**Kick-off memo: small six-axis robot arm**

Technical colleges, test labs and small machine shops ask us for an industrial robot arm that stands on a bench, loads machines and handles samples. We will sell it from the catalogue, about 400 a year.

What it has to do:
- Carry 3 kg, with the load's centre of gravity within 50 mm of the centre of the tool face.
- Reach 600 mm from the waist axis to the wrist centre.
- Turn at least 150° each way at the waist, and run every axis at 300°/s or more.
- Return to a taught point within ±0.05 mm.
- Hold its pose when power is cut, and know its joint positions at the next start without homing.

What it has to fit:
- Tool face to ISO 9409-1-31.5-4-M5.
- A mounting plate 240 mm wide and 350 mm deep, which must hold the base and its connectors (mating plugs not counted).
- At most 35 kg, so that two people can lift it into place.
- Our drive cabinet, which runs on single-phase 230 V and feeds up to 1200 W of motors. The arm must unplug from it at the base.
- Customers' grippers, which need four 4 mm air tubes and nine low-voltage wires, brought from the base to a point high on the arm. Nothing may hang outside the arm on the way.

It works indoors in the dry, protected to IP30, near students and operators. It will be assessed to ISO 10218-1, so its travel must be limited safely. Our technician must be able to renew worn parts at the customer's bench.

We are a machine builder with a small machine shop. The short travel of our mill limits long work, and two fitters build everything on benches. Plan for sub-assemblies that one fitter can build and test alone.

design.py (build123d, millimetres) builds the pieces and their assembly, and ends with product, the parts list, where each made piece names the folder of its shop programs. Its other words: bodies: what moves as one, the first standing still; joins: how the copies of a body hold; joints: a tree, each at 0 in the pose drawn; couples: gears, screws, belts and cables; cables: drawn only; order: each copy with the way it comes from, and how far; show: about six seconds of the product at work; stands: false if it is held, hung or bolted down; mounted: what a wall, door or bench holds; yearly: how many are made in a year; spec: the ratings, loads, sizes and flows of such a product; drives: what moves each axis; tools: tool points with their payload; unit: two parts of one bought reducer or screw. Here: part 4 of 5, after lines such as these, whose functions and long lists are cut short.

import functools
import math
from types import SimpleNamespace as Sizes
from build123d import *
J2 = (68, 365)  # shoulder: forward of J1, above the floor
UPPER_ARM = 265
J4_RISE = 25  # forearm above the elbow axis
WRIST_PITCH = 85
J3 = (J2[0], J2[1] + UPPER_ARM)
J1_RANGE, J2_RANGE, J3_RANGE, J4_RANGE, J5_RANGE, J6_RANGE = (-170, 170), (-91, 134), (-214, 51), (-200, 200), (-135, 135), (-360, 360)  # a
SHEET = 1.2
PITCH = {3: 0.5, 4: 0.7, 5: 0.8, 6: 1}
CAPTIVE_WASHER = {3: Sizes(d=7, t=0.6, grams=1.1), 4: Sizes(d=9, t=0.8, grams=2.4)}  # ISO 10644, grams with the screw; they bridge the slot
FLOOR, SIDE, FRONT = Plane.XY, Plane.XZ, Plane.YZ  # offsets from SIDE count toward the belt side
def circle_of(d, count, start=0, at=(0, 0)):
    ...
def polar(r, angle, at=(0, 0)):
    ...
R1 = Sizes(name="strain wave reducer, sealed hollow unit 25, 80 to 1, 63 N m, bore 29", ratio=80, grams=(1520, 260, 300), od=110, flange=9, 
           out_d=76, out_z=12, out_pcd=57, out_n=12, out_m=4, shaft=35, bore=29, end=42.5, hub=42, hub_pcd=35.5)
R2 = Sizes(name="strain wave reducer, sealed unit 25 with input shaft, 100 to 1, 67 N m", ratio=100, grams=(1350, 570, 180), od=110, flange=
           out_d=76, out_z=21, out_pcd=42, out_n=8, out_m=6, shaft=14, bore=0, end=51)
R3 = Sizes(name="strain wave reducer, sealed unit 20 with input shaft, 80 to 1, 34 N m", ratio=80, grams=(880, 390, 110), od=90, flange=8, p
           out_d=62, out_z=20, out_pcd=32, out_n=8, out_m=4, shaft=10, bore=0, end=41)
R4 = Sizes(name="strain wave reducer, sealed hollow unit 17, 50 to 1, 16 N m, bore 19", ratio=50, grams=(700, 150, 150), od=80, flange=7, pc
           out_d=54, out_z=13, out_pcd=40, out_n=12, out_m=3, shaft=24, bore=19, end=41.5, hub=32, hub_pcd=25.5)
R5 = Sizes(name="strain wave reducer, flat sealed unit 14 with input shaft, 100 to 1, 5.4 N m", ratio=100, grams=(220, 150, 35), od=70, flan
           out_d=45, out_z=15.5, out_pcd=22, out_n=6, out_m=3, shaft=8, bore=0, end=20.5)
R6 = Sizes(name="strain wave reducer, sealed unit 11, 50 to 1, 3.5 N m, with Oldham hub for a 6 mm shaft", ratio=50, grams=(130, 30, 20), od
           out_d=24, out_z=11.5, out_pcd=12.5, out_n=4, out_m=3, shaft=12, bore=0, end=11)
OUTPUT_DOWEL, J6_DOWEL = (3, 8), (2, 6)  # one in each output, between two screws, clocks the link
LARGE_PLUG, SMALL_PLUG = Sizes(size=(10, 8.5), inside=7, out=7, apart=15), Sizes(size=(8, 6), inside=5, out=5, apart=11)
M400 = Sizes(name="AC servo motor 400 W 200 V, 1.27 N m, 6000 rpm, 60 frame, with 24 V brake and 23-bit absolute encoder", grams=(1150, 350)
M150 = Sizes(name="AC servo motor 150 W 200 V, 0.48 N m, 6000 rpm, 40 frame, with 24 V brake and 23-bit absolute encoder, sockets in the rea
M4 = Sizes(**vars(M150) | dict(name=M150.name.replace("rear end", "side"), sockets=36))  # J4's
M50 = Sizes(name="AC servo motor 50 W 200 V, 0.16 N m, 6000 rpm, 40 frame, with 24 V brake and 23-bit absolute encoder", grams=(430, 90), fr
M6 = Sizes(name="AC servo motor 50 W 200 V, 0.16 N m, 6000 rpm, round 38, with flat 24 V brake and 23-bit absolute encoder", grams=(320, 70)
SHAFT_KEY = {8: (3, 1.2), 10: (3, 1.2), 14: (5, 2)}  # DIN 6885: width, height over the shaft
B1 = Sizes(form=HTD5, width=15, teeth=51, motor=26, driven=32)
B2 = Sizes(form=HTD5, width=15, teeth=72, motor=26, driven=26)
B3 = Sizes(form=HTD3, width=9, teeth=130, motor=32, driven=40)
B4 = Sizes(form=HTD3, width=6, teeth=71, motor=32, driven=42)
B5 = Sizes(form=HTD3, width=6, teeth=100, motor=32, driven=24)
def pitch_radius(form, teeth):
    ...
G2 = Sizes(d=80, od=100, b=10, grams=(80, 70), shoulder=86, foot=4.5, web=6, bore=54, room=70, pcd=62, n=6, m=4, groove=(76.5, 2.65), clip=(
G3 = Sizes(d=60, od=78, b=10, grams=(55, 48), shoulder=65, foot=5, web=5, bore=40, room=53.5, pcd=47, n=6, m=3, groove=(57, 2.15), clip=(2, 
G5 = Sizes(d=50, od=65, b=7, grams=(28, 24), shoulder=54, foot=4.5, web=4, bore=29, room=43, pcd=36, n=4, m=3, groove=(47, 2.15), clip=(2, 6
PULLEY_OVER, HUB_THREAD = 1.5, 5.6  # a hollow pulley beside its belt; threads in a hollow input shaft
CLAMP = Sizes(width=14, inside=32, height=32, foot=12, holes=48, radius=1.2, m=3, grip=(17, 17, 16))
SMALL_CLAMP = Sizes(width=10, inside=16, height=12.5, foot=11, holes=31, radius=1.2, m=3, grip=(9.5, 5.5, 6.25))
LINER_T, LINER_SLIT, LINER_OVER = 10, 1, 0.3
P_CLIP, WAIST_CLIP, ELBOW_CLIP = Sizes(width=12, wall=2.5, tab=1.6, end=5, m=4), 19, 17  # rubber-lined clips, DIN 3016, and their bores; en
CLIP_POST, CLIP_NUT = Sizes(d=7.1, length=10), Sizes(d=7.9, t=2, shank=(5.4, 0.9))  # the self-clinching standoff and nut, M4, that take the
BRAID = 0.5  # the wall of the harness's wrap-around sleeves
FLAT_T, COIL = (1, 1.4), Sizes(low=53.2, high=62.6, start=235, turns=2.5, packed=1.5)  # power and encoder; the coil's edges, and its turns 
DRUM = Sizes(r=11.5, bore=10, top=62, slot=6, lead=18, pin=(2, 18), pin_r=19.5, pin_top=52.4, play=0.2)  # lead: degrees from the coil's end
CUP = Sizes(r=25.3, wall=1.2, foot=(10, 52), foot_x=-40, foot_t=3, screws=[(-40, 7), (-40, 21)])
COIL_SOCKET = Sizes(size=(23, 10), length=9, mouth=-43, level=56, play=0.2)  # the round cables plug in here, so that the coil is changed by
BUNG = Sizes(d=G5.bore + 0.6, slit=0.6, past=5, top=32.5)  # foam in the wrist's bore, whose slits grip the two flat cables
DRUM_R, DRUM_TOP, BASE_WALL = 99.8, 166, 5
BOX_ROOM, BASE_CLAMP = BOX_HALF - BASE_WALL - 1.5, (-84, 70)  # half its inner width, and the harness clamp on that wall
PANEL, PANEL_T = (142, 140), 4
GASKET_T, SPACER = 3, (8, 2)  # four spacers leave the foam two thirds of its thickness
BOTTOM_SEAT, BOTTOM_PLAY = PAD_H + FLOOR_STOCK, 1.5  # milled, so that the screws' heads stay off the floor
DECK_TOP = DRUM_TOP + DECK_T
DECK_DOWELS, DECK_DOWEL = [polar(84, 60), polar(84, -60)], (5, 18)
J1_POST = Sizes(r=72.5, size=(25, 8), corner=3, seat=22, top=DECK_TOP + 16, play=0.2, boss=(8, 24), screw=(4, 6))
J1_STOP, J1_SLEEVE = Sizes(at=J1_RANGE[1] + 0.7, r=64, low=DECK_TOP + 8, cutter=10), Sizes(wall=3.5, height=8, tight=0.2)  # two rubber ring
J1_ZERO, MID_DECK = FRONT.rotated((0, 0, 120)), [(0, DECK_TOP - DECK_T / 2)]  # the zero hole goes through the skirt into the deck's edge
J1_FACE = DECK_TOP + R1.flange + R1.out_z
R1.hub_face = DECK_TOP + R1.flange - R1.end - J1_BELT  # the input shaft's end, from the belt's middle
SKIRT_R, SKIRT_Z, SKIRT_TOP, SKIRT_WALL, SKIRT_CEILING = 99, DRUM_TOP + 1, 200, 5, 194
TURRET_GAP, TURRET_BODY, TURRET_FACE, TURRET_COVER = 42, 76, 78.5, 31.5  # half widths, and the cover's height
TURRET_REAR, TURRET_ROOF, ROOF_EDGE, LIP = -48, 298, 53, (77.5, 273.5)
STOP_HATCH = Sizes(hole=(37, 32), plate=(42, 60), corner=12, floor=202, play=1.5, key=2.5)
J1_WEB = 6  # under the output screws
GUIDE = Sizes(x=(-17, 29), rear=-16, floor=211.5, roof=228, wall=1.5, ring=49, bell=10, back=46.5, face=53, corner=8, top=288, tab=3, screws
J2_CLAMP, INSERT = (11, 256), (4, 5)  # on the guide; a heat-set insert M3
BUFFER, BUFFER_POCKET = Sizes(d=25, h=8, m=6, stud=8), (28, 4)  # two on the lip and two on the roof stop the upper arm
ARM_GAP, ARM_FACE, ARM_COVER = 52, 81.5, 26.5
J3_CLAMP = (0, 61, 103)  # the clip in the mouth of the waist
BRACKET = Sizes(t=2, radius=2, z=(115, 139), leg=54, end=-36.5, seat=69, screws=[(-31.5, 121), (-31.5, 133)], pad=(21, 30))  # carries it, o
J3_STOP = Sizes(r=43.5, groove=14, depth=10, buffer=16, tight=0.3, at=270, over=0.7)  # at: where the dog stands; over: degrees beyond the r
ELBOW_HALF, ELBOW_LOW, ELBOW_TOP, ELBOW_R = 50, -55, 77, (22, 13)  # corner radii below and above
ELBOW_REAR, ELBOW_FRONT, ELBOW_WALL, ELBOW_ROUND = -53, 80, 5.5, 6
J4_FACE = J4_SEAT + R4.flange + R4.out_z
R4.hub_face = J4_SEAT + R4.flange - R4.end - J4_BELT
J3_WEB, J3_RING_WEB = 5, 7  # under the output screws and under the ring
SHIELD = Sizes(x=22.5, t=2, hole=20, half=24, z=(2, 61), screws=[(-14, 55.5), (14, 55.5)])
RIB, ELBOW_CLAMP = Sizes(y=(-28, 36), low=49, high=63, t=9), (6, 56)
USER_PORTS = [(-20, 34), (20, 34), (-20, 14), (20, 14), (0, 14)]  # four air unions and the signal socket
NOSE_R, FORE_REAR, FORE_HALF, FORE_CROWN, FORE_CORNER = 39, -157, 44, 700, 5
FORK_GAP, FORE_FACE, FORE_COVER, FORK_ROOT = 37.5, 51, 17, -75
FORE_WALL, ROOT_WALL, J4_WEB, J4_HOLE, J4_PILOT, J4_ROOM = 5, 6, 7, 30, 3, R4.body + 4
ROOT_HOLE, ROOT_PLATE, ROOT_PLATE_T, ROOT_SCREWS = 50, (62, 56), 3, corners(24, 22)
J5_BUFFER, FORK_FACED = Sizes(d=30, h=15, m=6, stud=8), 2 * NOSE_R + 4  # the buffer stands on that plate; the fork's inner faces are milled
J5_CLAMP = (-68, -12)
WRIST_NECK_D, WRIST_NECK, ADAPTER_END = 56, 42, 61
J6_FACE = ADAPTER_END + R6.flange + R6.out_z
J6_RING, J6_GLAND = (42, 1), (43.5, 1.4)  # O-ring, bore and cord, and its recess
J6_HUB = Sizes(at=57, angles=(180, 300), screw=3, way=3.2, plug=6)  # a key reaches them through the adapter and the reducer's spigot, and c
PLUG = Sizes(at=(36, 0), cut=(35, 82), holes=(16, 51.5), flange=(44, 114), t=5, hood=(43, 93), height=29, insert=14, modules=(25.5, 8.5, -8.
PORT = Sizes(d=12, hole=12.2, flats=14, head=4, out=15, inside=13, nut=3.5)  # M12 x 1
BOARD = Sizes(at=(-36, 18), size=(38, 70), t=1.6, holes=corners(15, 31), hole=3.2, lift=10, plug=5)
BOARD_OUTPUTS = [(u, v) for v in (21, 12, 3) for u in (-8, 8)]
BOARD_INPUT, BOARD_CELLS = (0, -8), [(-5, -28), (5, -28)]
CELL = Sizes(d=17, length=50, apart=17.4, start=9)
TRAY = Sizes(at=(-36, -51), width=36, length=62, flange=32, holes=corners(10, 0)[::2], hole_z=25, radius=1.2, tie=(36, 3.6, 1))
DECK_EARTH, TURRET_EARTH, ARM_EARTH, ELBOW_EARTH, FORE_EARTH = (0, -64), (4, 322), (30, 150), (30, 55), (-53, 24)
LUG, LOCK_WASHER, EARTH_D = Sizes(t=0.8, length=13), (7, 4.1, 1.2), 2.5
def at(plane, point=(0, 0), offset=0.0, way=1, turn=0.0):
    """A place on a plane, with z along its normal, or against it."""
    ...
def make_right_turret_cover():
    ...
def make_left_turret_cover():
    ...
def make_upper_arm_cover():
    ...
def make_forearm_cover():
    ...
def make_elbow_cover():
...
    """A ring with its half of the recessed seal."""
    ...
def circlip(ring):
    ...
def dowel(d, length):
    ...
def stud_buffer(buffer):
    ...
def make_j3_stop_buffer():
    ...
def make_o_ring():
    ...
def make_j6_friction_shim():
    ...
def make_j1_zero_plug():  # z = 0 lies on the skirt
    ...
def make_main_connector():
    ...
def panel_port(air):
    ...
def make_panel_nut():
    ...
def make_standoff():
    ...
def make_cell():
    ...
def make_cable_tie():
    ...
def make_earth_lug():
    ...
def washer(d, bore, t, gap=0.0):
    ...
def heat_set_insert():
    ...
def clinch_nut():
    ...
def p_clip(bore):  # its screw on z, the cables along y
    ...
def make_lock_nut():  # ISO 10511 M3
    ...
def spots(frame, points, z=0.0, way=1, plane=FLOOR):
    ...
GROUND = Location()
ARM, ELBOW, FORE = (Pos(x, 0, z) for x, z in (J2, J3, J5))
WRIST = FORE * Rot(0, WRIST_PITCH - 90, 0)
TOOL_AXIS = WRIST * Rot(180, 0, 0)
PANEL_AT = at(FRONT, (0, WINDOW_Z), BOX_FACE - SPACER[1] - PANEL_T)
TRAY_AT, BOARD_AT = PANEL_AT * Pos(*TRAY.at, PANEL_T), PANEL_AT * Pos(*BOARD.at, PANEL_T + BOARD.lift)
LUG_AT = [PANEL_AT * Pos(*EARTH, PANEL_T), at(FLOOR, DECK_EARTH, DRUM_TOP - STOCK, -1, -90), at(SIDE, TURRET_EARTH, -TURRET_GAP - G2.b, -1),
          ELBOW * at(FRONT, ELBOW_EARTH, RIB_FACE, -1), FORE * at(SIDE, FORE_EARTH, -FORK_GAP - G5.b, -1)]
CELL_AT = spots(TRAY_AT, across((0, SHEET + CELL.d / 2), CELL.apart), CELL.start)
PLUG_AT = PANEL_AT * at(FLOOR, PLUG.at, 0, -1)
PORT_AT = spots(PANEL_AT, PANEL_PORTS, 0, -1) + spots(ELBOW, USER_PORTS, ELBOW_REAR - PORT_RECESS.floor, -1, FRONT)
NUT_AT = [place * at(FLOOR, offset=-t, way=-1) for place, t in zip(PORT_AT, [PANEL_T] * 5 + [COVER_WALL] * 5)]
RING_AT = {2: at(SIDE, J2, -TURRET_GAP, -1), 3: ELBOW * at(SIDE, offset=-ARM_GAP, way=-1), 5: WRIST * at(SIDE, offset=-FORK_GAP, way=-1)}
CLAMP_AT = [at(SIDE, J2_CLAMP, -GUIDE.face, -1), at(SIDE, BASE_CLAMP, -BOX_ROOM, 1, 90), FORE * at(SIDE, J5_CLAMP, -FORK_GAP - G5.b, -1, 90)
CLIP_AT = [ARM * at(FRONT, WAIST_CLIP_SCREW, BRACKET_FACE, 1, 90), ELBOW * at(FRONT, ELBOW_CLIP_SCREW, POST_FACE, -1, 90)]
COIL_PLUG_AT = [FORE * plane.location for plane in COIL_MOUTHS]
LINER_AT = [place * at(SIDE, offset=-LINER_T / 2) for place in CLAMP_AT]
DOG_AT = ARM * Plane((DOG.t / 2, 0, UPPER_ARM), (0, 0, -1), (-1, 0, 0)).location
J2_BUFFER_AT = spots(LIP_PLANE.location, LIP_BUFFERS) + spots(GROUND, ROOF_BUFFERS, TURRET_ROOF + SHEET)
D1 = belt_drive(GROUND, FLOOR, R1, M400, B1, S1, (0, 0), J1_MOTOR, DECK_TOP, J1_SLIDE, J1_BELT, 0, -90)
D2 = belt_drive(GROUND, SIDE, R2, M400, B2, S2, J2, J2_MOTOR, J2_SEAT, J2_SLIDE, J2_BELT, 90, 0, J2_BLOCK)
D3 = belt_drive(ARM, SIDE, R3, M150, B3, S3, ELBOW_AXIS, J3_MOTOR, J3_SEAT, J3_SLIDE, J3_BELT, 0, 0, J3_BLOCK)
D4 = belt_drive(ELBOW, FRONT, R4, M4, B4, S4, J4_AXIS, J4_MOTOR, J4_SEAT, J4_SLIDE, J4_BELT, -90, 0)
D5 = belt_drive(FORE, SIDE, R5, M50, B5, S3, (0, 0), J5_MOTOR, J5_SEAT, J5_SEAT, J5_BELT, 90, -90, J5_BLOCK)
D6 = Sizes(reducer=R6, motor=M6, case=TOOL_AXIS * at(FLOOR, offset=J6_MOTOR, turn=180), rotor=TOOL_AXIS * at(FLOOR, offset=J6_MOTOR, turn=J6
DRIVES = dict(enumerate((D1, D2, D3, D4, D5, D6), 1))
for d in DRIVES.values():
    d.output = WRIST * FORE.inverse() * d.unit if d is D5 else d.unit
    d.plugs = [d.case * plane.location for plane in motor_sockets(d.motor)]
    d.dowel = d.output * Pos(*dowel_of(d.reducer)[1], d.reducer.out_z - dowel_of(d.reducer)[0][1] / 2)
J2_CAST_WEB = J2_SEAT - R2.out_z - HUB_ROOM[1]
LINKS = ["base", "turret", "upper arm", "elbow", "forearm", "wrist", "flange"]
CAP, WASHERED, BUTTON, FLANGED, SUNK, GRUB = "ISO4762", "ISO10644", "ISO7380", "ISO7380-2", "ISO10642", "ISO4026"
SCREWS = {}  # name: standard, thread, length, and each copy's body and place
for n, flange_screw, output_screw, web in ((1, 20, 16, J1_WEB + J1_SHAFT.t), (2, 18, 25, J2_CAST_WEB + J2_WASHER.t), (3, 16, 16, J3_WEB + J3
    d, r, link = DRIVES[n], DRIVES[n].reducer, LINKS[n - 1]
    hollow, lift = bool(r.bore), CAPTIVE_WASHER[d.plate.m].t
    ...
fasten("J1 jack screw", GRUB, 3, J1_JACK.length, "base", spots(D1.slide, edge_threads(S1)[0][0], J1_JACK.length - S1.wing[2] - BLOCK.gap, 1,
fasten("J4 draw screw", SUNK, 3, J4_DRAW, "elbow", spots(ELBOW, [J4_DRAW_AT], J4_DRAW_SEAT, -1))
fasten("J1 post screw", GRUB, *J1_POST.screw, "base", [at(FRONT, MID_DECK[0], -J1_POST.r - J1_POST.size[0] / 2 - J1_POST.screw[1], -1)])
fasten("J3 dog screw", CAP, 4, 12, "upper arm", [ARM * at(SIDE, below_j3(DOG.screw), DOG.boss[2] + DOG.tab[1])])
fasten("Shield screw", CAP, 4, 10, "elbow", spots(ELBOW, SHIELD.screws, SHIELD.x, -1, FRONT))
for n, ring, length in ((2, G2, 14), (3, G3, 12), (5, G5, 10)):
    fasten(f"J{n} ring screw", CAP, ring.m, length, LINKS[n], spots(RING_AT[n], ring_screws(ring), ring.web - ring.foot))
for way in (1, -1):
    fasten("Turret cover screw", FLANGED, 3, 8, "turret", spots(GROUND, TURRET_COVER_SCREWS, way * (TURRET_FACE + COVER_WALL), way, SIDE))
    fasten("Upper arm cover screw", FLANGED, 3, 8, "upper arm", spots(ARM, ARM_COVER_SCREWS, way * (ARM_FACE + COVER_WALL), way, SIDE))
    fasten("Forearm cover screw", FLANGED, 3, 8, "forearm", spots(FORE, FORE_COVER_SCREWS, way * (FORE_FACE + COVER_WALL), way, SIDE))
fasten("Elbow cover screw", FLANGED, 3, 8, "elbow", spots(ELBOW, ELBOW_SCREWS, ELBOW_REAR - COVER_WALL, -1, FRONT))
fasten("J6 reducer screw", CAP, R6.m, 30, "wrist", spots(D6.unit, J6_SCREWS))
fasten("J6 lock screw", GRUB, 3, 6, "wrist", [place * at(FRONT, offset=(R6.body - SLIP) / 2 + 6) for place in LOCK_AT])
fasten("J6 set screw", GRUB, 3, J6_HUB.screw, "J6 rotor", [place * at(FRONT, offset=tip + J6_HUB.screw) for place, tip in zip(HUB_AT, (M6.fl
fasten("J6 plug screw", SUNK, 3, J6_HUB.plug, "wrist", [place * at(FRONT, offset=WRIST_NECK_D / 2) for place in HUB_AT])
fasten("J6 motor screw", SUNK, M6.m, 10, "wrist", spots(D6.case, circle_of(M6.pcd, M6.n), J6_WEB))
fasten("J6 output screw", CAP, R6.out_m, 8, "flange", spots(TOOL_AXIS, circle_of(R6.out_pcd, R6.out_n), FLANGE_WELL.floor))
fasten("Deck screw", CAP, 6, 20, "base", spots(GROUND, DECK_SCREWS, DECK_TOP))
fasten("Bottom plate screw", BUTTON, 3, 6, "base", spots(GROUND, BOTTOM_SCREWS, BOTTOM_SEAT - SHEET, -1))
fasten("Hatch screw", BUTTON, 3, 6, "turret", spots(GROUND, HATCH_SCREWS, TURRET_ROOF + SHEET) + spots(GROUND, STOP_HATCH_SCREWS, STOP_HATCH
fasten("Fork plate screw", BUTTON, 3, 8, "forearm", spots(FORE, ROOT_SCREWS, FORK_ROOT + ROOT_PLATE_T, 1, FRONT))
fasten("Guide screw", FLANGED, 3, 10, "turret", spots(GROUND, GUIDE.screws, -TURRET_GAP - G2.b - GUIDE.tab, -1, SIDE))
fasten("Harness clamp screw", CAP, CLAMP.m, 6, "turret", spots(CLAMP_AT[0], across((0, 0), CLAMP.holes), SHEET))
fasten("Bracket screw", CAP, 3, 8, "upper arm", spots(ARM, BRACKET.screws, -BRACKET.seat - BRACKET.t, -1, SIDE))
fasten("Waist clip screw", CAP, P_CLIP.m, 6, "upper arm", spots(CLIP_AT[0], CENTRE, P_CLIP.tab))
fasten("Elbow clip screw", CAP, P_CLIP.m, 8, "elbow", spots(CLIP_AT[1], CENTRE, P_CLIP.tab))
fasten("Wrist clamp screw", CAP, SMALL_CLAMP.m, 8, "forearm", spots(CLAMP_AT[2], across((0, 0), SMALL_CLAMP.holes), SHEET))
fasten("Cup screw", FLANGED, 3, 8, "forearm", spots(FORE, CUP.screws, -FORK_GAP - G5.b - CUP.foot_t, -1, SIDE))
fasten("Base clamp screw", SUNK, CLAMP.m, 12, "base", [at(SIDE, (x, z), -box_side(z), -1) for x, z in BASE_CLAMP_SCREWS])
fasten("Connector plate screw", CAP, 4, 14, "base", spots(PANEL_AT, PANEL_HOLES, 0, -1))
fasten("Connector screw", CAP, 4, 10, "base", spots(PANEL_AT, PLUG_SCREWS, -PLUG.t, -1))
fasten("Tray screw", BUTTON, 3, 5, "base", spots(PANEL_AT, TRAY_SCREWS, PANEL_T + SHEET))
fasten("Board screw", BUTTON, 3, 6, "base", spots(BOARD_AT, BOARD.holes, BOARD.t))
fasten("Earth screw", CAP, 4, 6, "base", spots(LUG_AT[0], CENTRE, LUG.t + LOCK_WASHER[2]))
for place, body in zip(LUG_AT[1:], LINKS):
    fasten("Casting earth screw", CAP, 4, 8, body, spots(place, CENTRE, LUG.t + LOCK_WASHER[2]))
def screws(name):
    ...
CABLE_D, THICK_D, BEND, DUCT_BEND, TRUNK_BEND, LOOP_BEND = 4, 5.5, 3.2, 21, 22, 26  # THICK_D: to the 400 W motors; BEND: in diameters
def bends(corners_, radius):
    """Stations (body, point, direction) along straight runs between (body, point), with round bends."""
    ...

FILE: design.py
def link(a, b, radius):
    """The stations from one station to another by a bend, a straight and a bend."""
    (body, p, u), (other, q, v) = a, b
    first = last = min(radius, (q - p).length / 4)
    for _ in range(60):
        middle = q - v * last - p - u * first
        first, last = ((known + radius * math.tan(math.radians(way.get_angle(middle)) / 2)) / 2 for known, way in ((first, u), (last, v)))
    return bends([(body, p), (body, p + u * first), (other, q - v * last), (other, q)], radius)


def backward(stations):
    return [(body, p, -way) for body, p, way in stations[::-1]]


def carried(stations, side):
    """A direction across the bundle, carried along its stations without twist."""
    before, sides = stations[0][2], []
    for _, _, way in stations:
        if before.get_angle(way) > 0.01:
            side = side.rotate(Axis((0, 0, 0), before.cross(way)), before.get_angle(way))
        sides.append(side)
        before = way
    return sides


def lane(where, *spans):
    """One line of the bundle along these spans."""
    return [(body, p + side * (where[0] - middle[0]) + way.cross(side) * (where[1] - middle[1]), way) for span in spans for (body, p, way), side, middle in zip(span.stations, span.sides, span.middles)]


def point(place, *xyz):
    return (place * Pos(*xyz)).position


def mouth(body, place, z, way=1):
    """The station at which a cable leaves a piece along its z."""
    return body, point(place, 0, 0, z), point(place, 0, 0, way) - place.position


def on(body, frame, *points):
    return [(body, point(frame, *p)) for p in points]


UNDER_MOTOR, IN_BASE_CLAMP, IN_TURRET_CLAMP = GUIDE.roof - 7.8, (BOX_ROOM - CLAMP.grip[2], BASE_CLAMP[1]), (J2_CLAMP[0], GUIDE.face + CLAMP.grip[2])
IN_ELBOW_CLIP, BASE_LOOP, DUCT_ANGLE = POST_FACE - clip_size(ELBOW_CLIP)[0], 58, 80
# The spans from clamp to clamp. Each but J4's twists by 360 degrees a metre at most, to either side of its joint's mid-range.
# middle: of the lanes that are still in the bundle; closes: the station by which they have closed up.
# From the connector plate to the base's clamp, a loop lets the plate come out by 150 and more.
LOOP = Sizes(middle=(-0.5, -0.4), closes=0, stations=bends(on("base", GROUND, (-102, -26, 82), (-102, -54, 82), (-102, -54, 138), (-112, IN_BASE_CLAMP[0], 138), (-125, *IN_BASE_CLAMP),
                                                              (BASE_CLAMP[0] - LINER_T / 2, *IN_BASE_CLAMP)), LOOP_BEND))
# J1: 170 degrees on 500, round the front of the base and up the hollow shaft; beyond it the bundle lies still in the guide.
J1_SPAN = Sizes(middle=LOOP.middle, closes=0, stations=bends(on("base", GROUND, (BASE_CLAMP[0] - LINER_T / 2, *IN_BASE_CLAMP), (BASE_LOOP, *IN_BASE_CLAMP), (BASE_LOOP, -BASE_LOOP, 40),
                                                                (0, -BASE_LOOP, 35), (0, 0, 35), (0, 0, 70)), LOOP_BEND))
DUCT = Sizes(middle=LOOP.middle, closes=0, stations=bends(on("turret", GROUND, (0, 0, UNDER_MOTOR - DUCT_BEND), (0, 0, UNDER_MOTOR), (*polar(60, DUCT_ANGLE), UNDER_MOTOR),
                                                             (*IN_TURRET_CLAMP, J2_CLAMP[1] - 9), (*IN_TURRET_CLAMP, J2_CLAMP[1] - 4)), DUCT_BEND))
# J2: 113 degrees on 330, through the hub and the waist.
J2_SPAN = Sizes(middle=(1, 0), closes=3, stations=bends([
    *on("turret", GROUND, (*IN_TURRET_CLAMP, J2_CLAMP[1] + 8), (*IN_TURRET_CLAMP, J2_CLAMP[1] + 22), (J2[0], 92, J2[1])),
    *on("upper arm", ARM, (0, 0, 0), (0, 0, 68), (0, 47, J3_CLAMP[2]), (0, J3_CLAMP[1] + P_CLIP.width / 2, J3_CLAMP[2]))], TRUNK_BEND))
# J3: 133 degrees on 385, in an S up the left cheek, along the axis, and in a loose loop round J4's cables.
J3_SPAN = Sizes(middle=(0, -0.6), closes=2, stations=bends([
    *on("upper arm", ARM, (0, J3_CLAMP[1] + P_CLIP.width / 2, J3_CLAMP[2]), (0, 92, J3_CLAMP[2]), (-38, 91, 170), (38, 91, 198), (0, 92, UPPER_ARM)),
    *on("elbow", ELBOW, (0, 42, 0), (0, -19.5, 11), (IN_ELBOW_CLIP, -24.5, ELBOW_CLAMP[1]), (IN_ELBOW_CLIP, ELBOW_CLAMP[0] + P_CLIP.width / 2, ELBOW_CLAMP[1]))], TRUNK_BEND)[1:])
J4_SPAN = Sizes(middle=(0, 0), closes=0, stations=bends([
    *on("elbow", ELBOW, (0, 0, J4_RISE)),
    *on("forearm", FORE, (J4_OUTPUT + 21, 0, 0), *[(x, FORK_GAP + G5.b + SMALL_CLAMP.grip[2], J5_CLAMP[1]) for x in (FORE_REAR + 22, J5_CLAMP[0] + LINER_T / 2)])], 16.5))
SPANS = [LOOP, J1_SPAN, DUCT, J2_SPAN, J3_SPAN]
side, middle = carried(backward(LOOP.stations + J1_SPAN.stations), Vector(polar(1, DUCT_ANGLE - 90)))[-1], LOOP.middle  # the bundle's rows lie flat in the guide
for span in SPANS + [J4_SPAN]:
    span.sides = carried(span.stations, Vector(0, 1, 0) if span is J4_SPAN else side)
    span.middles = [middle if k < span.closes else span.middle for k in range(len(span.stations))]
    side, middle = span.sides[-1], span.middle
# Lanes, packed in rows: power and encoder of J1 to J6, then the user's five lines.
ROW = [(k - 1.5) * CABLE_D * math.sqrt(3) / 2 for k in range(4)]
LANES = [(-2.4, -9.6), (2.4, -8.9), (-7.8, 3.2), (-8, ROW[0]), (8, ROW[2]), (6, ROW[3]),
         (6, ROW[1]), (4, ROW[0]), (2, ROW[1]), (0, ROW[2]), (4, ROW[2]), (2, ROW[3]),
         (-4, ROW[0]), (-6, ROW[1]), (-2, ROW[3]), (0, ROW[0]), (-2, ROW[1])]
EARTH_LANE = (-4, ROW[2])
# Beyond the elbow's clip each line has its own bow: how far back for J5's and J6's; how far back, across and up for the user's.
WRIST_BOWS, USER_BOWS = (-45, -37, -38, -34), [(-23, -30, 67), (-27, -18, 60), (-35, -31, 53), (-30, -31, 64), (-34, -31, 58)]
# Braided sleeves wrap the bundle wherever it twists past metal. Each is held in one clamp and ends loose on the axis, so that it isn't wrung.
BRAIDS = {1: Sizes(bore=22, grams=14, stations=J1_SPAN.stations + [("base", Vector(0, 0, J1_FACE + J1_WEB + 2), Vector(0, 0, 1))]),
          2: Sizes(bore=18.4, grams=5, stations=[s for s in J2_SPAN.stations if s[0] == "upper arm"]),
          3: Sizes(bore=16.2, grams=4, stations=[s for s in J3_SPAN.stations if s[0] == "elbow"])}
for n, place in ((2, ARM), (3, ELBOW)):
    BRAIDS[n].stations.insert(0, (LINKS[n], point(place, 0, 66, 0), Vector(0, -1, 0)))


def braid(n):
    stations, bore = BRAIDS[n].stations, BRAIDS[n].bore
    path = Wire([Edge.make_line(p, q) if u.get_angle(v) < 0.01 else Edge.make_tangent_arc(p, u, q) for (_, p, u), (_, q, v) in zip(stations, stations[1:]) if (p - q).length > 0.01])
    with BuildPart() as sleeve:
        with BuildSketch(Plane(stations[0][1], z_dir=stations[0][2])):
            Circle(bore / 2 + BRAID)
            Circle(bore / 2, mode=Mode.SUBTRACT)
        sweep(path=path)
    return sleeve.part


def from_plate(source, where, d, last=J3_SPAN):
    """The stations from a source on the connector plate along the harness, to the end of the span last."""
    stations = lane(where, *SPANS[:SPANS.index(last) + 1])
    return link(source, stations[0], BEND * d) + stations


def go_on(stations, corners_, d=CABLE_D):
    return stations + bends([stations[-1][:2], *corners_], BEND * d)


def in_elbow(stations, *points):
    """From the elbow's clip a line turns to the rear, and goes on through these points; None keeps its own place in the bundle."""
    x, y, z = stations[-1][1] - ELBOW.position
    turn = y + BEND * CABLE_D + x - IN_ELBOW_CLIP + 5.6
    return on("elbow", ELBOW, (x, turn, z), *[[own if v is None else v for v, own in zip(p, (x, turn, z))] for p in points])


def through_j4(stations, where, back):
    """From the elbow's clip in a bow back to J4, through it, and into the forearm's clamp."""
    trunk = lane(where, J4_SPAN)
    _, a, b = trunk[0][1] - ELBOW.position
    return go_on(stations, in_elbow(stations, (back, None, None), (back, a, b), (0, a, b))) + trunk


def cable(stations, finish, d=CABLE_D):
    kept = [s for s, after in zip(stations, stations[1:]) if (s[1] - after[1]).length > 1] + stations[-1:]
    return {"d": d, "finish": finish, "through": [[body, [round(v, 2) for v in p], [round(v, 4) for v in way]] for body, p, way in kept]}

def flat_cable(k):
    """J6's power (k = 0) or encoder cable from the coil's socket, round the drum and through its slot to the motor."""
    level, aside, pitch = (COIL.low + COIL.high) / 2, (FLAT_T[1] + FLAT_T[0] / 2, FLAT_T[1] / 2)[k], sum(FLAT_T) + 0.1
    loose = CUP.r - pitch * (1 + COIL.packed)
    stations = []
    for eighth in range(round(8 * COIL.turns) + 1):
        turn, angle = eighth / 8, COIL.start + 45 * eighth
        fall = pitch if turn < COIL.packed else (loose - DRUM.r - 0.2) / (COIL.turns - COIL.packed)
        r = loose + aside - fall * (turn - COIL.packed)
        (x, z), (u, w) = polar(r, angle), polar(1, angle + 90 + math.degrees(fall / (2 * math.pi * r)) * (turn < COIL.turns))
        stations.append(("forearm" if turn < COIL.turns else "wrist", point(FORE, x, level, z), Vector(u, 0, w)))
    (_, p, way), (body, end, out), radius = stations[-1], mouth("wrist", D6.plugs[k], SMALL_PLUG.out), BEND * FLAT_T[1] + aside - FLAT_T[1] / 2
    middle = point(FORE, 0, level, 0) + way * (aside - 1.5)
    stations += bends([(body, p), (body, p + way * 1.9 * radius), (body, middle), (body, middle - out * 7)], radius)
    stations += link(stations[-1], (body, Vector(end.X, BUNG.top, end.Z), -out), radius) + [(body, end, -out)]
    return link(mouth("forearm", COIL_PLUG_AT[k], -COIL_SOCKET.length, -1), stations[0], radius) + stations


def earth_wires():
    """From the connector's earth terminals to the plate and the deck, and from casting to casting up the arm, each through the clamp before its lug."""
    radius, shoulder, elbow_span = BEND * EARTH_D, lane(EARTH_LANE, J2_SPAN), lane(EARTH_LANE, J3_SPAN)
    plate, deck, turret, arm, elbow, forearm = ((body, point(place, 0, LUG.length, 2), point(place, 0, 1, 0) - place.position) for body, place in zip(["base", *LINKS], LUG_AT))
    low, high = (mouth("base", PLUG_AT * Pos(-8, v), -PLUG.insert, -1) for v in (34, -34))

    def to_lug(stations, lug):
        return stations + link(stations[-1], backward([lug])[0], radius)

    def out_of(lug, *corners_):
        body, p, way = lug
        return bends([(body, p), (body, p + way * 14), *corners_], radius)

    x, _, z = elbow_span[-1][1] - ELBOW.position
    under_lug = on("elbow", ELBOW, (x, 26, z), (x, ELBOW_EARTH[0] + 2, 26), (RIB_FACE - 2, ELBOW_EARTH[0], 26))
    wires = [to_lug(out_of(low, ("base", low[1] + Vector(14, -14, -4))), plate),
             to_lug(out_of(high, *on("base", GROUND, (-125, -10, 100), (-125, -62, 66), (-40, -66, 66), (-27, -64, 120))), deck),
             to_lug(from_plate(high, EARTH_LANE, EARTH_D, DUCT) + shoulder[:1], turret),
             to_lug(link(turret, shoulder[3], radius) + shoulder[3:], arm),
             go_on(link(arm, elbow_span[4], radius) + elbow_span[4:], [*under_lug, elbow[:2]], EARTH_D),
             to_lug(out_of(elbow, *on("elbow", ELBOW, (-16, 22, J4_RISE + 2), (-16, 0, J4_RISE), (0, 0, J4_RISE))) + J4_SPAN.stations, forearm)]
    return [cable(wire, "yellow plastic", EARTH_D) for wire in wires]


def motor_cable(n, k, d):
    """The power cable (k = 0) or the encoder cable (k = 1) of axis n. It passes the clamp on its motor's link before it turns to its plug."""
    source = mouth("base", BOARD_AT * Pos(*BOARD_OUTPUTS[n - 1]), BOARD.t + BOARD.plug) if k else mouth("base", PLUG_AT * Pos(8, PLUG.modules[(n - 1) // 2] + 3 * (-1) ** (n - 1)), -PLUG.insert, -1)
    body, end, out = mouth("forearm", COIL_PLUG_AT[k], SMALL_PLUG.out) if n == 6 else mouth(LINKS[n - 1], DRIVES[n].plugs[k], motor_plugs(DRIVES[n].motor)[k][0].out)
    stations = from_plate(source, LANES[2 * n - 2 + k], d, {1: LOOP, 2: DUCT, 3: J2_SPAN}.get(n, J3_SPAN))
    p, before = stations[-1][1], end + out * (BEND * d + 0.5)
    if n == 1:  # base to base: it leaves the loop before the clamp
        stations = stations[:-3]
        return go_on(stations, [(body, stations[-1][1] + stations[-1][2] * 76), (body, before), (body, end)], d)
    if n == 2:
        top = J2_CLAMP[1] + LINER_T / 2 + 1.3 * BEND * d
        return go_on(stations, [(body, Vector(p.X, p.Y, top)), (body, Vector(before.X, 57, top - 10)), (body, before), (body, end)], d)
    if n == 3:
        return go_on(stations, [(body, Vector(p.X, p.Y + BEND * d + 0.5, p.Z)), (body, Vector(end.X, p.Y + BEND * d + 0.5, end.Z)), (body, end)], d)
    if n == 4:
        return go_on(stations, [*in_elbow(stations, (before.X - J3[0], (36, 34)[k], None)), (body, before), (body, end)], d)
    stations = through_j4(stations, polar(3.2, ((225, 135), (315, 45))[n - 5][k]), WRIST_BOWS[2 * (n - 5) + k])
    if n == 5:
        (_, y, z), bow = stations[-1][1] - FORE.position, J5_CLAMP[0] + LINER_T / 2 + BEND * d + 0.5
        return go_on(stations, [*on(body, FORE, (bow, y, z), (bow, before.Y, z + 29 + 6 * k)), (body, before), (body, end)], d)
    return stations + link(stations[-1], (body, end, -out), 3 * d)


def harness():
    cables = []
    for k, finish in enumerate(("orange plastic", "green plastic")):
        for n in DRIVES:
            d = THICK_D if n < 3 and not k else CABLE_D
            cables.append(cable(motor_cable(n, k, d), finish, d))
        cables.append(cable(flat_cable(k), finish, FLAT_T[k]))
    for k in range(5):  # four air tubes and the user's signal cable; their bow lets the elbow's cover come off
        stations = from_plate(mouth("base", PORT_AT[k], -PORT.inside, -1), LANES[12 + k], CABLE_D)
        (port, level), (x, y, z), end = USER_PORTS[k], USER_BOWS[k], point(PORT_AT[5 + k], 0, 0, -PORT.inside)
        bow = in_elbow(stations, (x, None, z), (x, y, z), *[(x, y, level)] * (port >= 0), (x, port, level))
        cables.append(cable(go_on(stations, [*bow, ("elbow", end)]), "blue plastic" if k < 4 else "grey plastic"))

    def lead(a, b, reach, d, finish):
        cables.append(cable(bends([("base", a), ("base", (reach, a.Y, a.Z)), ("base", (reach, b.Y, b.Z)), ("base", b)], BEND * d), finish, d))

    lead(point(PLUG_AT, -8, PLUG.modules[3], -PLUG.insert), point(BOARD_AT, *BOARD_INPUT, BOARD.t + BOARD.plug), -128, 6, "green plastic")
    for cell, plug in zip(CELL_AT, BOARD_CELLS):
        for u, finish in ((-1, "red plastic"), (1, "black plastic")):
            lead(point(cell, 3 * u, 0, CELL.length), point(BOARD_AT, plug[0] + u, plug[1], BOARD.t + BOARD.plug), -101, 1.2, finish)
    return cables + earth_wires()


if __name__ == "__main__":
    big_motor, big_rotor = motor_case(M400), motor_rotor(M400)
    big_pulley, small_pulley, small_slide, block = keyed_pulley(B1, B1.motor, M400.shaft), keyed_pulley(B4, B4.motor, M50.shaft), make_small_motor_slide(), make_tension_block()
    arm_cover, forearm_cover, clamp, cell = make_upper_arm_cover(), make_forearm_cover(), make_harness_clamp(), make_cell()
    union, socket, nut, standoff, deck_dowel = panel_port(True), panel_port(False), make_panel_nut(), make_standoff(), dowel(*DECK_DOWEL)
    power_plug, wrist_plug, encoder_plug = motor_plug(LARGE_PLUG, 1), motor_plug(SMALL_PLUG, 1), motor_plug(SMALL_PLUG, -1)
    clocking_dowel, lug, lock_washer, spacer = dowel(*OUTPUT_DOWEL), make_earth_lug(), washer(*LOCK_WASHER, 0.6), washer(SPACER[0], 4.3, SPACER[1])
    insert, lock_nut, post_buffer, shoulder_buffer, elbow_buffer = heat_set_insert(), make_lock_nut(), make_j1_stop_buffer(), stud_buffer(BUFFER), make_j3_stop_buffer()
    assembly = Compound(children=[
        GROUND * make_base(),  # Base-1
        GROUND * make_j1_deck(),  # J1 deck-1
        GROUND * make_turret(),  # Turret-1
        ARM * make_upper_arm(),  # Upper arm-1
        ELBOW * make_elbow_housing(),  # Elbow housing-1
        FORE * make_forearm(),  # Forearm-1
        WRIST * make_wrist_body(),  # Wrist body-1
        TOOL_AXIS * make_j6_adapter(),  # J6 adapter-1
        TOOL_AXIS * make_tool_flange(),  # Tool flange-1
        at(SIDE, offset=TURRET_FACE) * make_right_turret_cover(),  # Right turret cover-1
        at(SIDE, offset=-TURRET_FACE, way=-1) * make_left_turret_cover(),  # Left turret cover-1
        ARM * at(SIDE, offset=ARM_FACE) * arm_cover,  # Upper arm cover-1
        ARM * at(SIDE, offset=-ARM_FACE, way=-1, turn=180) * arm_cover,  # Upper arm cover-2
        FORE * at(SIDE, offset=FORE_FACE) * forearm_cover,  # Forearm cover-1
        FORE * at(SIDE, offset=-FORE_FACE, way=-1) * forearm_cover,  # Forearm cover-2
        ELBOW * at(FRONT, offset=ELBOW_REAR, way=-1, turn=180) * make_elbow_cover(),  # Elbow cover-1
        Pos(0, 0, BOTTOM_SEAT - SHEET) * make_bottom_plate(),  # Bottom plate-1
        Pos(0, 0, TURRET_ROOF) * make_turret_hatch(),  # Turret hatch-1
        Pos(0, 0, STOP_HATCH.floor) * make_j1_stop_hatch(),  # J1 stop hatch-1
        FORE * at(FRONT, offset=FORK_ROOT) * make_fork_plate(),  # Fork plate-1
        D1.unit * reducer_housing(R1),  # J1 reducer housing-1
        D1.output * reducer_output(R1),  # J1 reducer output-1
        D1.input * reducer_input(R1),  # J1 reducer input-1
        D2.unit * reducer_housing(R2),  # J2 reducer housing-1
        D2.output * reducer_output(R2),  # J2 reducer output-1
        D2.input * reducer_input(R2),  # J2 reducer input-1
        D3.unit * reducer_housing(R3),  # J3 reducer housing-1
        D3.output * reducer_output(R3),  # J3 reducer output-1
        D3.input * reducer_input(R3),  # J3 reducer input-1
        D4.unit * reducer_housing(R4),  # J4 reducer housing-1
        D4.output * reducer_output(R4),  # J4 reducer output-1
        D4.input * reducer_input(R4),  # J4 reducer input-1
        D5.unit * reducer_housing(R5),  # J5 reducer housing-1
        D5.output * reducer_output(R5),  # J5 reducer output-1
        D5.input * reducer_input(R5),  # J5 reducer input-1
        D6.unit * reducer_housing(R6),  # J6 reducer housing-1
        D6.output * reducer_output(R6),  # J6 reducer output-1
        D6.unit * reducer_input(R6),  # J6 reducer input-1
        *[d.case * big_motor for d in (D1, D2)],  # Motor 400 W case
        *[d.rotor * big_rotor for d in (D1, D2)],  # Motor 400 W rotor
        D3.case * motor_case(M150),  # Motor 150 W case-1
        D3.rotor * motor_rotor(M150),  # Motor 150 W rotor-1
        D4.case * motor_case(M4),  # J4 motor case-1
        D4.rotor * motor_rotor(M4),  # J4 motor rotor-1
        D5.case * motor_case(M50),  # Motor 50 W case-1
        D5.rotor * motor_rotor(M50),  # Motor 50 W rotor-1
        D6.case * motor_case(M6),  # J6 motor case-1
        D6.rotor * motor_rotor(M6),  # J6 motor rotor-1
        *[d.plugs[0] * power_plug for d in (D1, D2, D3, D4)],  # Power plug
        *[place * wrist_plug for place in (D5.plugs[0], D6.plugs[0], COIL_PLUG_AT[0])],  # Wrist power plug
        *[place * encoder_plug for place in (*[d.plugs[1] for d in DRIVES.values()], COIL_PLUG_AT[1])],  # Encoder plug
        *[d.dowel * clocking_dowel for d in (D1, D2, D3, D4, D5)],  # Output dowel
        D6.dowel * dowel(*J6_DOWEL),  # J6 output dowel-1
        D2.output * Pos(0, 0, R2.out_z + J2_CAST_WEB) * make_j2_washer_ring(),  # J2 washer ring-1
        D3.output * Pos(0, 0, R3.out_z + J3_WEB) * make_j3_washer_ring(),  # J3 washer ring-1
        D1.belt * timing_belt(B1),  # J1 belt-1
        D2.belt * timing_belt(B2),  # J2 belt-1
        D3.belt * timing_belt(B3),  # J3 belt-1
        D4.belt * timing_belt(B4),  # J4 belt-1
        D5.belt * timing_belt(B5),  # J5 belt-1
        D1.driven * make_j1_hollow_pulley(),  # J1 hollow pulley-1
        D4.driven * make_j4_hollow_pulley(),  # J4 hollow pulley-1
        *[d.pulley * big_pulley for d in (D1, D2)],  # Pulley 5M 26
        D2.driven * keyed_pulley(B2, B2.driven, R2.shaft, flanged=False),  # Plain pulley 5M 26-1
        D3.pulley * keyed_pulley(B3, B3.motor, M150.shaft),  # Pulley 3M 32 wide-1
        D3.driven * keyed_pulley(B3, B3.driven, R3.shaft, flanged=False),  # Pulley 3M 40-1
        *[d.pulley * small_pulley for d in (D4, D5)],  # Pulley 3M 32
        D5.driven * keyed_pulley(B5, B5.driven, R5.shaft, flanged=False),  # Pulley 3M 24-1
        D1.slide * make_j1_motor_slide(),  # J1 motor slide-1
        D2.slide * make_j2_motor_slide(),  # J2 motor slide-1
        *[d.slide * small_slide for d in (D3, D5)],  # Small motor slide
        D4.slide * make_j4_motor_slide(),  # J4 motor slide-1
        ELBOW * at(FRONT, offset=SHIELD.x) * make_j4_belt_shield(),  # J4 belt shield-1
        *[d.block * block for d in (D2, D3, D5)],  # Tension block
        Pos(0, 0, J1_FACE + J1_WEB) * make_j1_hollow_shaft(),  # J1 hollow shaft-1
        FORE * at(FRONT, offset=J4_OUTPUT + J4_WEB) * make_j4_hollow_shaft(),  # J4 hollow shaft-1
        RING_AT[2] * make_j2_bearing_ring(),  # J2 bearing ring-1
        RING_AT[2] * bearing_race(G2, outer=False),  # J2 bearing inner ring-1
        RING_AT[2] * bearing_race(G2, outer=True),  # J2 bearing outer ring-1
        RING_AT[2] * Pos(0, 0, G2.b) * circlip(G2),  # J2 circlip-1
        RING_AT[2] * make_j2_cable_sleeve(),  # J2 cable sleeve-1
        RING_AT[3] * make_j3_bearing_ring(),  # J3 bearing ring-1
        RING_AT[3] * bearing_race(G3, outer=False),  # J3 bearing inner ring-1
        RING_AT[3] * bearing_race(G3, outer=True),  # J3 bearing outer ring-1
        RING_AT[3] * Pos(0, 0, G3.b) * circlip(G3),  # J3 circlip-1
        RING_AT[3] * make_j3_cable_sleeve(),  # J3 cable sleeve-1
        RING_AT[5] * make_j5_bearing_ring(),  # J5 bearing ring-1
        RING_AT[5] * bearing_race(G5, outer=False),  # J5 bearing inner ring-1
        RING_AT[5] * bearing_race(G5, outer=True),  # J5 bearing outer ring-1
        RING_AT[5] * Pos(0, 0, G5.b) * circlip(G5),  # J5 circlip-1
        RING_AT[5] * make_j5_cable_sleeve(),  # J5 cable sleeve-1
        RING_AT[5] * Pos(*DRUM_PIN[0], DRUM.pin_top - FORK_GAP - DRUM.pin[1]) * dowel(*DRUM.pin),  # J5 drum pin-1
        FORE * make_j5_coil_cup(),  # J5 coil cup-1
        FORE * make_coil_socket(),  # J5 coil socket-1
        WRIST * Pos(0, 0, J6_GLAND[1] / 2 - WRIST_NECK) * make_o_ring(),  # J6 O-ring-1
        TOOL_AXIS * Pos(0, 0, J6_FACE) * make_j6_friction_shim(),  # J6 friction shim-1
        at(J1_ZERO, MID_DECK[0], SKIRT_R) * make_j1_zero_plug(),  # J1 zero plug-1
        *[place * deck_dowel for place in spots(GROUND, DECK_DOWELS, DRUM_TOP - 10)],  # Deck dowel
        Pos(-J1_POST.r, 0, POST_FLOOR) * make_j1_stop_post(),  # J1 stop post-1
        *[Pos(-J1_POST.r, 0, DECK_TOP + k * J1_SLEEVE.height) * post_buffer for k in (0, 1)],  # J1 stop buffer
        *[place * shoulder_buffer for place in J2_BUFFER_AT],  # J2 stop buffer
        DOG_AT * make_j3_stop_dog(),  # J3 stop dog-1
        *[place * elbow_buffer for place in spots(ELBOW, J3_BUFFERS, ELBOW_HALF - J3_STOP.depth, 1, SIDE)],  # J3 stop buffer
        FORE * at(FRONT, offset=FORK_ROOT + ROOT_PLATE_T) * stud_buffer(J5_BUFFER),  # J5 stop buffer-1
        GROUND * make_j1_harness_guide(),  # J1 harness guide-1
        *[place * insert for place in spots(CLAMP_AT[0], across((0, 0), CLAMP.holes))],  # Guide insert
        *[place * clamp for place in CLAMP_AT[:2]],  # Harness clamp
        LINER_AT[0] * make_clamp_liner(),  # Clamp liner-1
        LINER_AT[1] * make_base_clamp_liner(),  # Base clamp liner-1
        *[place * lock_nut for place in spots(CLAMP_AT[1], across((0, 0), CLAMP.holes), SHEET)],  # Base clamp nut
        ARM * make_waist_clip_bracket(),  # Waist clip bracket-1
        CLIP_AT[0] * p_clip(WAIST_CLIP),  # Waist clip-1
        CLIP_AT[1] * p_clip(ELBOW_CLIP),  # Elbow clip-1
        CLIP_AT[0] * at(FLOOR, offset=-BRACKET.t, way=-1) * clinch_nut(),  # Waist clip nut-1
        CLIP_AT[1] * Pos(0, 0, -CLIP_POST.length) * washer(CLIP_POST.d, P_CLIP.m, CLIP_POST.length),  # Elbow clip post-1
        GROUND * braid(1),  # J1 braid-1
        GROUND * braid(2),  # J2 braid-1
        GROUND * braid(3),  # J3 braid-1
        CLAMP_AT[2] * make_wrist_cable_clamp(),  # Wrist cable clamp-1
        LINER_AT[2] * make_wrist_clamp_liner(),  # Wrist clamp liner-1
        WRIST * at(SIDE, offset=-BUNG.top) * make_wrist_cable_bung(),  # Wrist cable bung-1
        PANEL_AT * make_connector_plate(),  # Connector plate-1
        PANEL_AT * Pos(0, 0, PANEL_T) * make_connector_gasket(),  # Connector gasket-1
        PLUG_AT * make_main_connector(),  # Main connector-1
        *[place * union for place in PORT_AT[:4] + PORT_AT[5:9]],  # Air union
        *[place * socket for place in PORT_AT[4::5]],  # Signal socket
        *[place * nut for place in NUT_AT],  # Panel nut
        *[place * standoff for place in spots(PANEL_AT, BOARD_POSTS, PANEL_T)],  # Board standoff
        BOARD_AT * make_junction_board(),  # Junction board-1
        TRAY_AT * make_battery_tray(),  # Battery tray-1
        *[place * cell for place in CELL_AT],  # Backup cell
        TRAY_AT * Pos(0, 0, TRAY.tie[0]) * make_cable_tie(),  # Cell tie-1
        *[place * lug for place in LUG_AT],  # Earth lug
        *[place * Pos(0, 0, LUG.t) * lock_washer for place in LUG_AT],  # Earth washer
        *[place * spacer for place in spots(PANEL_AT, PANEL_HOLES, PANEL_T)],  # Gasket spacer
        *screws("J1 reducer screw"),  # J1 reducer screw
        *screws("J1 output screw"),  # J1 output screw
        *screws("J1 motor screw"),  # J1 motor screw
        *screws("J1 slide screw"),  # J1 slide screw
        *screws("J1 set screw"),  # J1 set screw
        *screws("J1 pulley screw"),  # J1 pulley screw
        *screws("J1 jack screw"),  # J1 jack screw
        *screws("J1 post screw"),  # J1 post screw
        *screws("J2 reducer screw"),  # J2 reducer screw
        *screws("J2 output screw"),  # J2 output screw
        *screws("J2 motor screw"),  # J2 motor screw
        *screws("J2 slide screw"),  # J2 slide screw
        *screws("J2 set screw"),  # J2 set screw
        *screws("J2 block screw"),  # J2 block screw
        *screws("J2 jack screw"),  # J2 jack screw
        *screws("J3 reducer screw"),  # J3 reducer screw
        *screws("J3 output screw"),  # J3 output screw
        *screws("J3 motor screw"),  # J3 motor screw
        *screws("J3 slide screw"),  # J3 slide screw
        *screws("J3 set screw"),  # J3 set screw
        *screws("J3 block screw"),  # J3 block screw
        *screws("J3 jack screw"),  # J3 jack screw
        *screws("J3 dog screw"),  # J3 dog screw
        *screws("J4 reducer screw"),  # J4 reducer screw
        *screws("J4 output screw"),  # J4 output screw
        *screws("J4 motor screw"),  # J4 motor screw
        *screws("J4 slide screw"),  # J4 slide screw
        *screws("J4 set screw"),  # J4 set screw
        *screws("J4 pulley screw"),  # J4 pulley screw
        *screws("J4 draw screw"),  # J4 draw screw
        *screws("Shield screw"),  # Shield screw
        *screws("J5 reducer screw"),  # J5 reducer screw
        *screws("J5 output screw"),  # J5 output screw
        *screws("J5 motor screw"),  # J5 motor screw
        *screws("J5 slide screw"),  # J5 slide screw
        *screws("J5 set screw"),  # J5 set screw
        *screws("J5 block screw"),  # J5 block screw
        *screws("J5 jack screw"),  # J5 jack screw
        *screws("J2 ring screw"),  # J2 ring screw
        *screws("J3 ring screw"),  # J3 ring screw
        *screws("J5 ring screw"),  # J5 ring screw
        *screws("Turret cover screw"),  # Turret cover screw
        *screws("Upper arm cover screw"),  # Upper arm cover screw
        *screws("Forearm cover screw"),  # Forearm cover screw
        *screws("Elbow cover screw"),  # Elbow cover screw
        *screws("J6 reducer screw"),  # J6 reducer screw
        *screws("J6 lock screw"),  # J6 lock screw
        *screws("J6 set screw"),  # J6 set screw
        *screws("J6 plug screw"),  # J6 plug screw
        *screws("J6 motor screw"),  # J6 motor screw
        *screws("J6 output screw"),  # J6 output screw
        *screws("Deck screw"),  # Deck screw
        *screws("Bottom plate screw"),  # Bottom plate screw
        *screws("Hatch screw"),  # Hatch screw
        *screws("Fork plate screw"),  # Fork plate screw

        *screws("Guide screw"),  # Guide screw
        *screws("Harness clamp screw"),  # Harness clamp screw
        *screws("Bracket screw"),  # Bracket screw
        *screws("Waist clip screw"),  # Waist clip screw
        *screws("Elbow clip screw"),  # Elbow clip screw
        *screws("Cup screw"),  # Cup screw
        *screws("Wrist clamp screw"),  # Wrist clamp screw
        *screws("Base clamp screw"),  # Base clamp screw
        *screws("Connector plate screw"),  # Connector plate screw
        *screws("Connector screw"),  # Connector screw
        *screws("Tray screw"),  # Tray screw
        *screws("Board screw"),  # Board screw
        *screws("Earth screw"),  # Earth screw
        *screws("Casting earth screw"),  # Casting earth screw
    ])


# ================================================================ the product
RED, BLACK = "#dc2f1b paint", "#262628 paint"
UP, DOWN, AHEAD, BEHIND, RIGHT, LEFT = [0, 0, 1], [0, 0, -1], [1, 0, 0], [-1, 0, 0], [0, -1, 0], [0, 1, 0]
TOOL_WAY = list(point(TOOL_AXIS, 0, 0, 1) - TOOL_AXIS.position)
TOOL_BACK = [-v for v in TOOL_WAY]
MOTORS = {1: ("Motor 400 W", 1), 2: ("Motor 400 W", 2), 3: ("Motor 150 W", 1), 4: ("J4 motor", 1), 5: ("Motor 50 W", 1), 6: ("J6 motor", 1)}
PULLEYS = {1: ("Pulley 5M 26-1", "J1 hollow pulley-1"), 2: ("Pulley 5M 26-2", "Plain pulley 5M 26-1"), 3: ("Pulley 3M 32 wide-1", "Pulley 3M 40-1"), 4: ("Pulley 3M 32-1", "J4 hollow pulley-1"), 5: ("Pulley 3M 32-2", "Pulley 3M 24-1")}
SLIDES = {1: "J1 motor slide-1", 2: "J2 motor slide-1", 3: "Small motor slide-1", 4: "J4 motor slide-1", 5: "Small motor slide-2"}
BLOCKS = {2: "Tension block-1", 3: "Tension block-2", 5: "Tension block-3"}
COIL_PLUGS = ["Wrist power plug-3", "Encoder plug-7"]
RINGS = {2: (G2, "Turret-1"), 3: (G3, "Upper arm-1"), 5: (G5, "Forearm-1")}
AXES = {1: ([0, 0, J1_FACE], UP, J1_RANGE), 2: (ARM.position, LEFT, J2_RANGE), 3: (ELBOW.position, LEFT, J3_RANGE), 4: (point(ELBOW, J4_FACE, 0, J4_RISE), AHEAD, J4_RANGE),
        5: (FORE.position, LEFT, [a - WRIST_PITCH for a in J5_RANGE]), 6: (point(TOOL_AXIS, 0, 0, J6_FACE), TOOL_WAY, J6_RANGE)}
# N m rated and peak, the lesser of the reducer's and 0.7 of the geared motor's; degrees a second. J4's rated torque is what its seals' drag of 0.27 N m leaves: (0.48 x 42 / 32 - 0.27) x 50 x 0.7.
RATINGS = {1: (63, 137, 360), 2: (67, 157, 336), 3: (33, 74, 360), 4: (12.6, 34, 545), 5: (5.4, 19, 480), 6: (3.5, 8.3, 720)}


def copies(name, first=1, last=None):
    return [f"{name}-{k}" for k in range(first, (last or len(SCREWS[name].copies)) + 1)]


def motor(n):
    return [f"{MOTORS[n][0]} {part}-{MOTORS[n][1]}" for part in ("case", "rotor")]


def reducer(n):
    return [f"J{n} reducer {part}-1" for part in ("housing", "output", "input")]


def plugs(n):
    return [f"Power plug-{n}" if n < 5 else f"Wrist power plug-{n - 4}", f"Encoder plug-{n}"]


def clocking(n):
    return f"Output dowel-{n}" if n < 6 else "J6 output dowel-1"


def made(name, material, finish):
    return {name: {"folder": name.lower().replace(" ", "_"), "material": material, "finish": finish}}


def bought(name, what, material, finish, grams, threads=(), **more):
    return {name: {"bought": what, "material": material, "finish": finish, "grams": grams, **({"threads": threads} if threads else {}), **more}}


def buffer_piece(name, b, grams):
    return bought(name, f"polyurethane buffer {b.d} x {b.h}, 90 Shore A, with one stud M{b.m} x {b.stud}", "TPU", "#dc2f1b plastic", grams, [thread(b.m, [0, 0, 0], [0, 0, -b.stud], True)])


def screw_piece(name, s):
    if s.standard == FLANGED:
        return bought(name, f"flanged button head screw ISO 7380-2 M{s.m} x {s.length}, steel, with nylon patch", "steel", "blackened steel", 0.7, [thread(s.m, [0, 0, 0], [0, 0, -s.length], True)])
    if s.standard == WASHERED:
        w = CAPTIVE_WASHER[s.m]
        return bought(name, f"socket cap screw with captive washer ISO 10644 M{s.m} x {s.length}, class 10.9, washer {w.d} x {w.t}, 300 HV, with thread locker", "steel", "blackened steel", w.grams,
                      [thread(s.m, [0, 0, -w.t], [0, 0, -s.length], True)])
    if name == "J6 output screw":
        return bought(name, f"socket cap screw ISO 4762 M{s.m} x {s.length}, class 12.9, precoated with thread lock", "steel", "blackened steel", 0.8, [thread(s.m, [0, 0, 0], [0, 0, -s.length], True)])
    return {name: {"bought": f"{s.standard} M{s.m}x{s.length}", "finish": "zinc steel" if name == "J6 reducer screw" else "blackened steel"}}


def thread(d, start, end, male=False, pitch=None):
    return {"male": male, "d": d, "pitch": pitch or PITCH[d], "from": start, "to": end}


def threads(points, d, start, end):
    return [thread(d, [*p, start], [*p, end]) for p in points]


def drive_pieces():
    pieces, in_hub = {}, [thread(3, *[[*polar(d / 2, angle), HUB_LEVEL] for d in (R6.shaft, M6.shaft)]) for angle in J6_HUB.angles]
    for n, d in DRIVES.items():
        r, m, name = d.reducer, d.motor, MOTORS[n][0]
        pieces |= bought(f"J{n} reducer housing", r.name, "alloy steel", "blackened steel" if r is R6 else "grey steel", r.grams[0])
        pieces |= bought(f"J{n} reducer output", r.name, "bearing steel", "bright steel", r.grams[1], threads(circle_of(r.out_pcd, r.out_n), r.out_m, r.out_z, r.out_z - output_thread(r)))
        pieces |= bought(f"J{n} reducer input", r.name, "alloy steel", "bright steel", r.grams[2], in_hub if r is R6 else r.bore and threads(circle_of(r.hub_pcd, 6), 3, -r.end, HUB_THREAD - r.end))
        pieces |= bought(f"{name} case", m.name, "aluminium", "dark grey paint", m.grams[0], threads(circle_of(m.pcd, m.n), m.m, 0, -7) * (m is M6))
        pieces |= bought(f"{name} rotor", m.name, "steel", "bright steel", m.grams[1])
        if m is M6:
            continue
        belt, form = d.size, d.size.form
        length = belt.teeth * form.pitch
        pieces |= bought(f"J{n} belt", f"timing belt HTD {length}-{form.pitch}M, {belt.width} wide, endless, {belt.teeth} teeth", "rubber", "black rubber", round(length * belt.width * form.pitch / 1350, 1), flexible=True)
        for copy, teeth, bore, rims in list(zip(PULLEYS[n], (belt.motor, belt.driven), (m.shaft, r.shaft), ("two flanges", "no flanges")))[:1 if r.bore else 2]:
            radius = pitch_radius(form, teeth)
            pieces |= bought(copy.rpartition("-")[0], f"timing pulley HTD {form.pitch}M, {teeth} teeth, {belt.width} mm belt, bore {bore}, keyway, {rims}", "aluminium 6061", "aluminium", round(0.0027 * math.pi * (radius**2 - bore**2 / 4) * (belt.width + 2)),
                             [thread(set_screw_of(belt)[0], [bore / 2 + SHAFT_KEY[bore][1], 0, 0], [radius - form.land, 0, 0])])
    for n, (ring, _) in RINGS.items():
        for part, grams in zip(("outer", "inner"), ring.grams):
            pieces |= bought(f"J{n} bearing {part} ring", f"thin section ball bearing {ring.d} x {ring.od} x {ring.b}, sealed", "bearing steel", "ground steel", grams)
        pieces |= bought(f"J{n} circlip", f"shaft circlip DIN 471 {ring.d} x {ring.clip[0]}, groove {ring.groove[0]} x {ring.groove[1]}", "spring steel", "blackened spring steel", ring.clip[-1])
        pieces |= made(f"J{n} bearing ring", "steel C45", "blackened steel") | made(f"J{n} cable sleeve", "acetal (POM)", "white plastic")
    return pieces


def bodies():
    found = {
        "base": ["Base-1"],
        "turret": ["Turret-1", "Right turret cover-1", "Left turret cover-1", "Turret hatch-1", "J1 stop hatch-1", "J1 hollow shaft-1", *copies("J2 stop buffer", 1, 4),
                   "J1 harness guide-1", *copies("Guide insert", 1, 2), "Harness clamp-1", "Clamp liner-1", "J1 zero plug-1"],
        "upper arm": ["Upper arm-1", "Upper arm cover-1", "Upper arm cover-2", "J2 washer ring-1", "J3 stop dog-1", "Waist clip bracket-1", "Waist clip nut-1", "Waist clip-1", "J2 braid-1"],
        "elbow": ["Elbow housing-1", "Elbow cover-1", *copies("Air union", 5, 8), "Signal socket-2", *copies("Panel nut", 6, 10), "J3 washer ring-1", *copies("J3 stop buffer", 1, 2),
                  "J4 belt shield-1", "Elbow clip-1", "Elbow clip post-1", "J3 braid-1"],
        "forearm": ["Forearm-1", "Forearm cover-1", "Forearm cover-2", "Fork plate-1", "J5 stop buffer-1", "J4 hollow shaft-1", "Wrist cable clamp-1", "Wrist clamp liner-1",
                    "J5 coil cup-1", "J5 coil socket-1", *COIL_PLUGS],
        "wrist": ["Wrist body-1", "J6 adapter-1", "J6 O-ring-1", "Wrist cable bung-1", "J5 drum pin-1"],
        "flange": ["Tool flange-1", "J6 friction shim-1"],
        "J6 rotor": [motor(6)[1], reducer(6)[2]]}
    for n in DRIVES:
        found[LINKS[n - 1]] += [motor(n)[0], reducer(n)[0], *plugs(n)]
        found[LINKS[n]] += [reducer(n)[1], clocking(n)]
    for n, (first, second) in PULLEYS.items():
        found[LINKS[n - 1]] += [SLIDES[n], f"J{n} belt-1", *([BLOCKS[n]] if n in BLOCKS else [])]
        found |= {f"J{n} input": [reducer(n)[2], second], f"J{n} rotor": [motor(n)[1], first]}
    for n in RINGS:
        found[LINKS[n - 1]] += [f"J{n} bearing outer ring-1"]
        found[LINKS[n]] += [f"J{n} bearing ring-1", f"J{n} bearing inner ring-1", f"J{n} circlip-1", f"J{n} cable sleeve-1"]
    for k, link in enumerate(LINKS[1:5], 3):
        found[link] += [f"Earth lug-{k}", f"Earth washer-{k}"]
    for name, s in SCREWS.items():
        for copy, (body, _) in zip(copies(name), s.copies):
            found[body].append(copy)
    return found


def hinge(name, on, moves, where, axis, **more):
    return {"name": name, "type": "hinge", "on": on, "moves": moves, "at": list(where), "axis": axis, **more}


def put(what, way=None, travel=None):
    """A step: a copy, a list of copies, or all screws of one name."""
    return {"put": copies(what) if isinstance(what, str) and what in SCREWS else [what] if isinstance(what, str) else what, **({"from": way, "travel": travel} if way else {})}


def radial(place):
    return list(point(place, 1, 0, 0) - place.position)


def radial_steps(name, places, travel):
    return [put(copy, radial(place), travel) for copy, place in zip(copies(name), places)]


def motor_steps(n, shaft_way, way, travel):
    """Motor, slide and pulley go together on the bench, and the belt is hung over that pulley's flanges. The set goes in as one, the belt sliding onto the reducer's pulley, which has none."""
    back = [-v for v in shaft_way]
    steps = [put(motor(n)), put(SLIDES[n], shaft_way, 40), put(f"J{n} motor screw", back, 20), put(PULLEYS[n][0], shaft_way, 30), put(f"J{n} set screw-1", radial(DRIVES[n].pulley), 20)]
    return [{"group": f"J{n} motor set", "steps": [*steps, {"put": [f"J{n} belt-1"], "in_place": "wound"}]}, put(f"@J{n} motor set", way, travel), put(f"J{n} slide screw", way, 20)]


def tensioner_steps(n):
    behind = list(point(DRIVES[n].block, 0, 1, 0) - DRIVES[n].block.position)
    return [{"group": f"J{n} tensioner", "steps": [put(BLOCKS[n]), put(f"J{n} jack screw", behind, 20)]}, put(f"@J{n} tensioner", RIGHT, 30), put(f"J{n} block screw", RIGHT, 20)]


def fork_steps(n):
    """A link is in its fork: the reducer goes in from the right, its output is screwed from the left, and the bearing ring closes that side."""
    return [{"group": f"J{n} gear", "steps": [put(reducer(n)), put(clocking(n), LEFT, 10)]}, put(f"@J{n} gear", RIGHT, 75), put(f"J{n} reducer screw", RIGHT, 40),
            *[put(f"J{n} washer ring-1", LEFT, 120)] * (n < 5), put(f"J{n} output screw", LEFT, 120),
            {"group": f"J{n} support", "steps": [put(f"J{n} bearing ring-1"), *[put("J5 drum pin-1", LEFT, 20)] * (n == 5), put([f"J{n} bearing inner ring-1", f"J{n} bearing outer ring-1"], LEFT, 20), {"put": [f"J{n} circlip-1"], "from": LEFT, "travel": 10}]},
            put(f"@J{n} support", LEFT, 50), put(f"J{n} ring screw", LEFT, 50), put(PULLEYS[n][1], RIGHT, 30), put(f"J{n} set screw-2", radial(DRIVES[n].driven), 20),
            *motor_steps(n, RIGHT, RIGHT, 140), *tensioner_steps(n)]
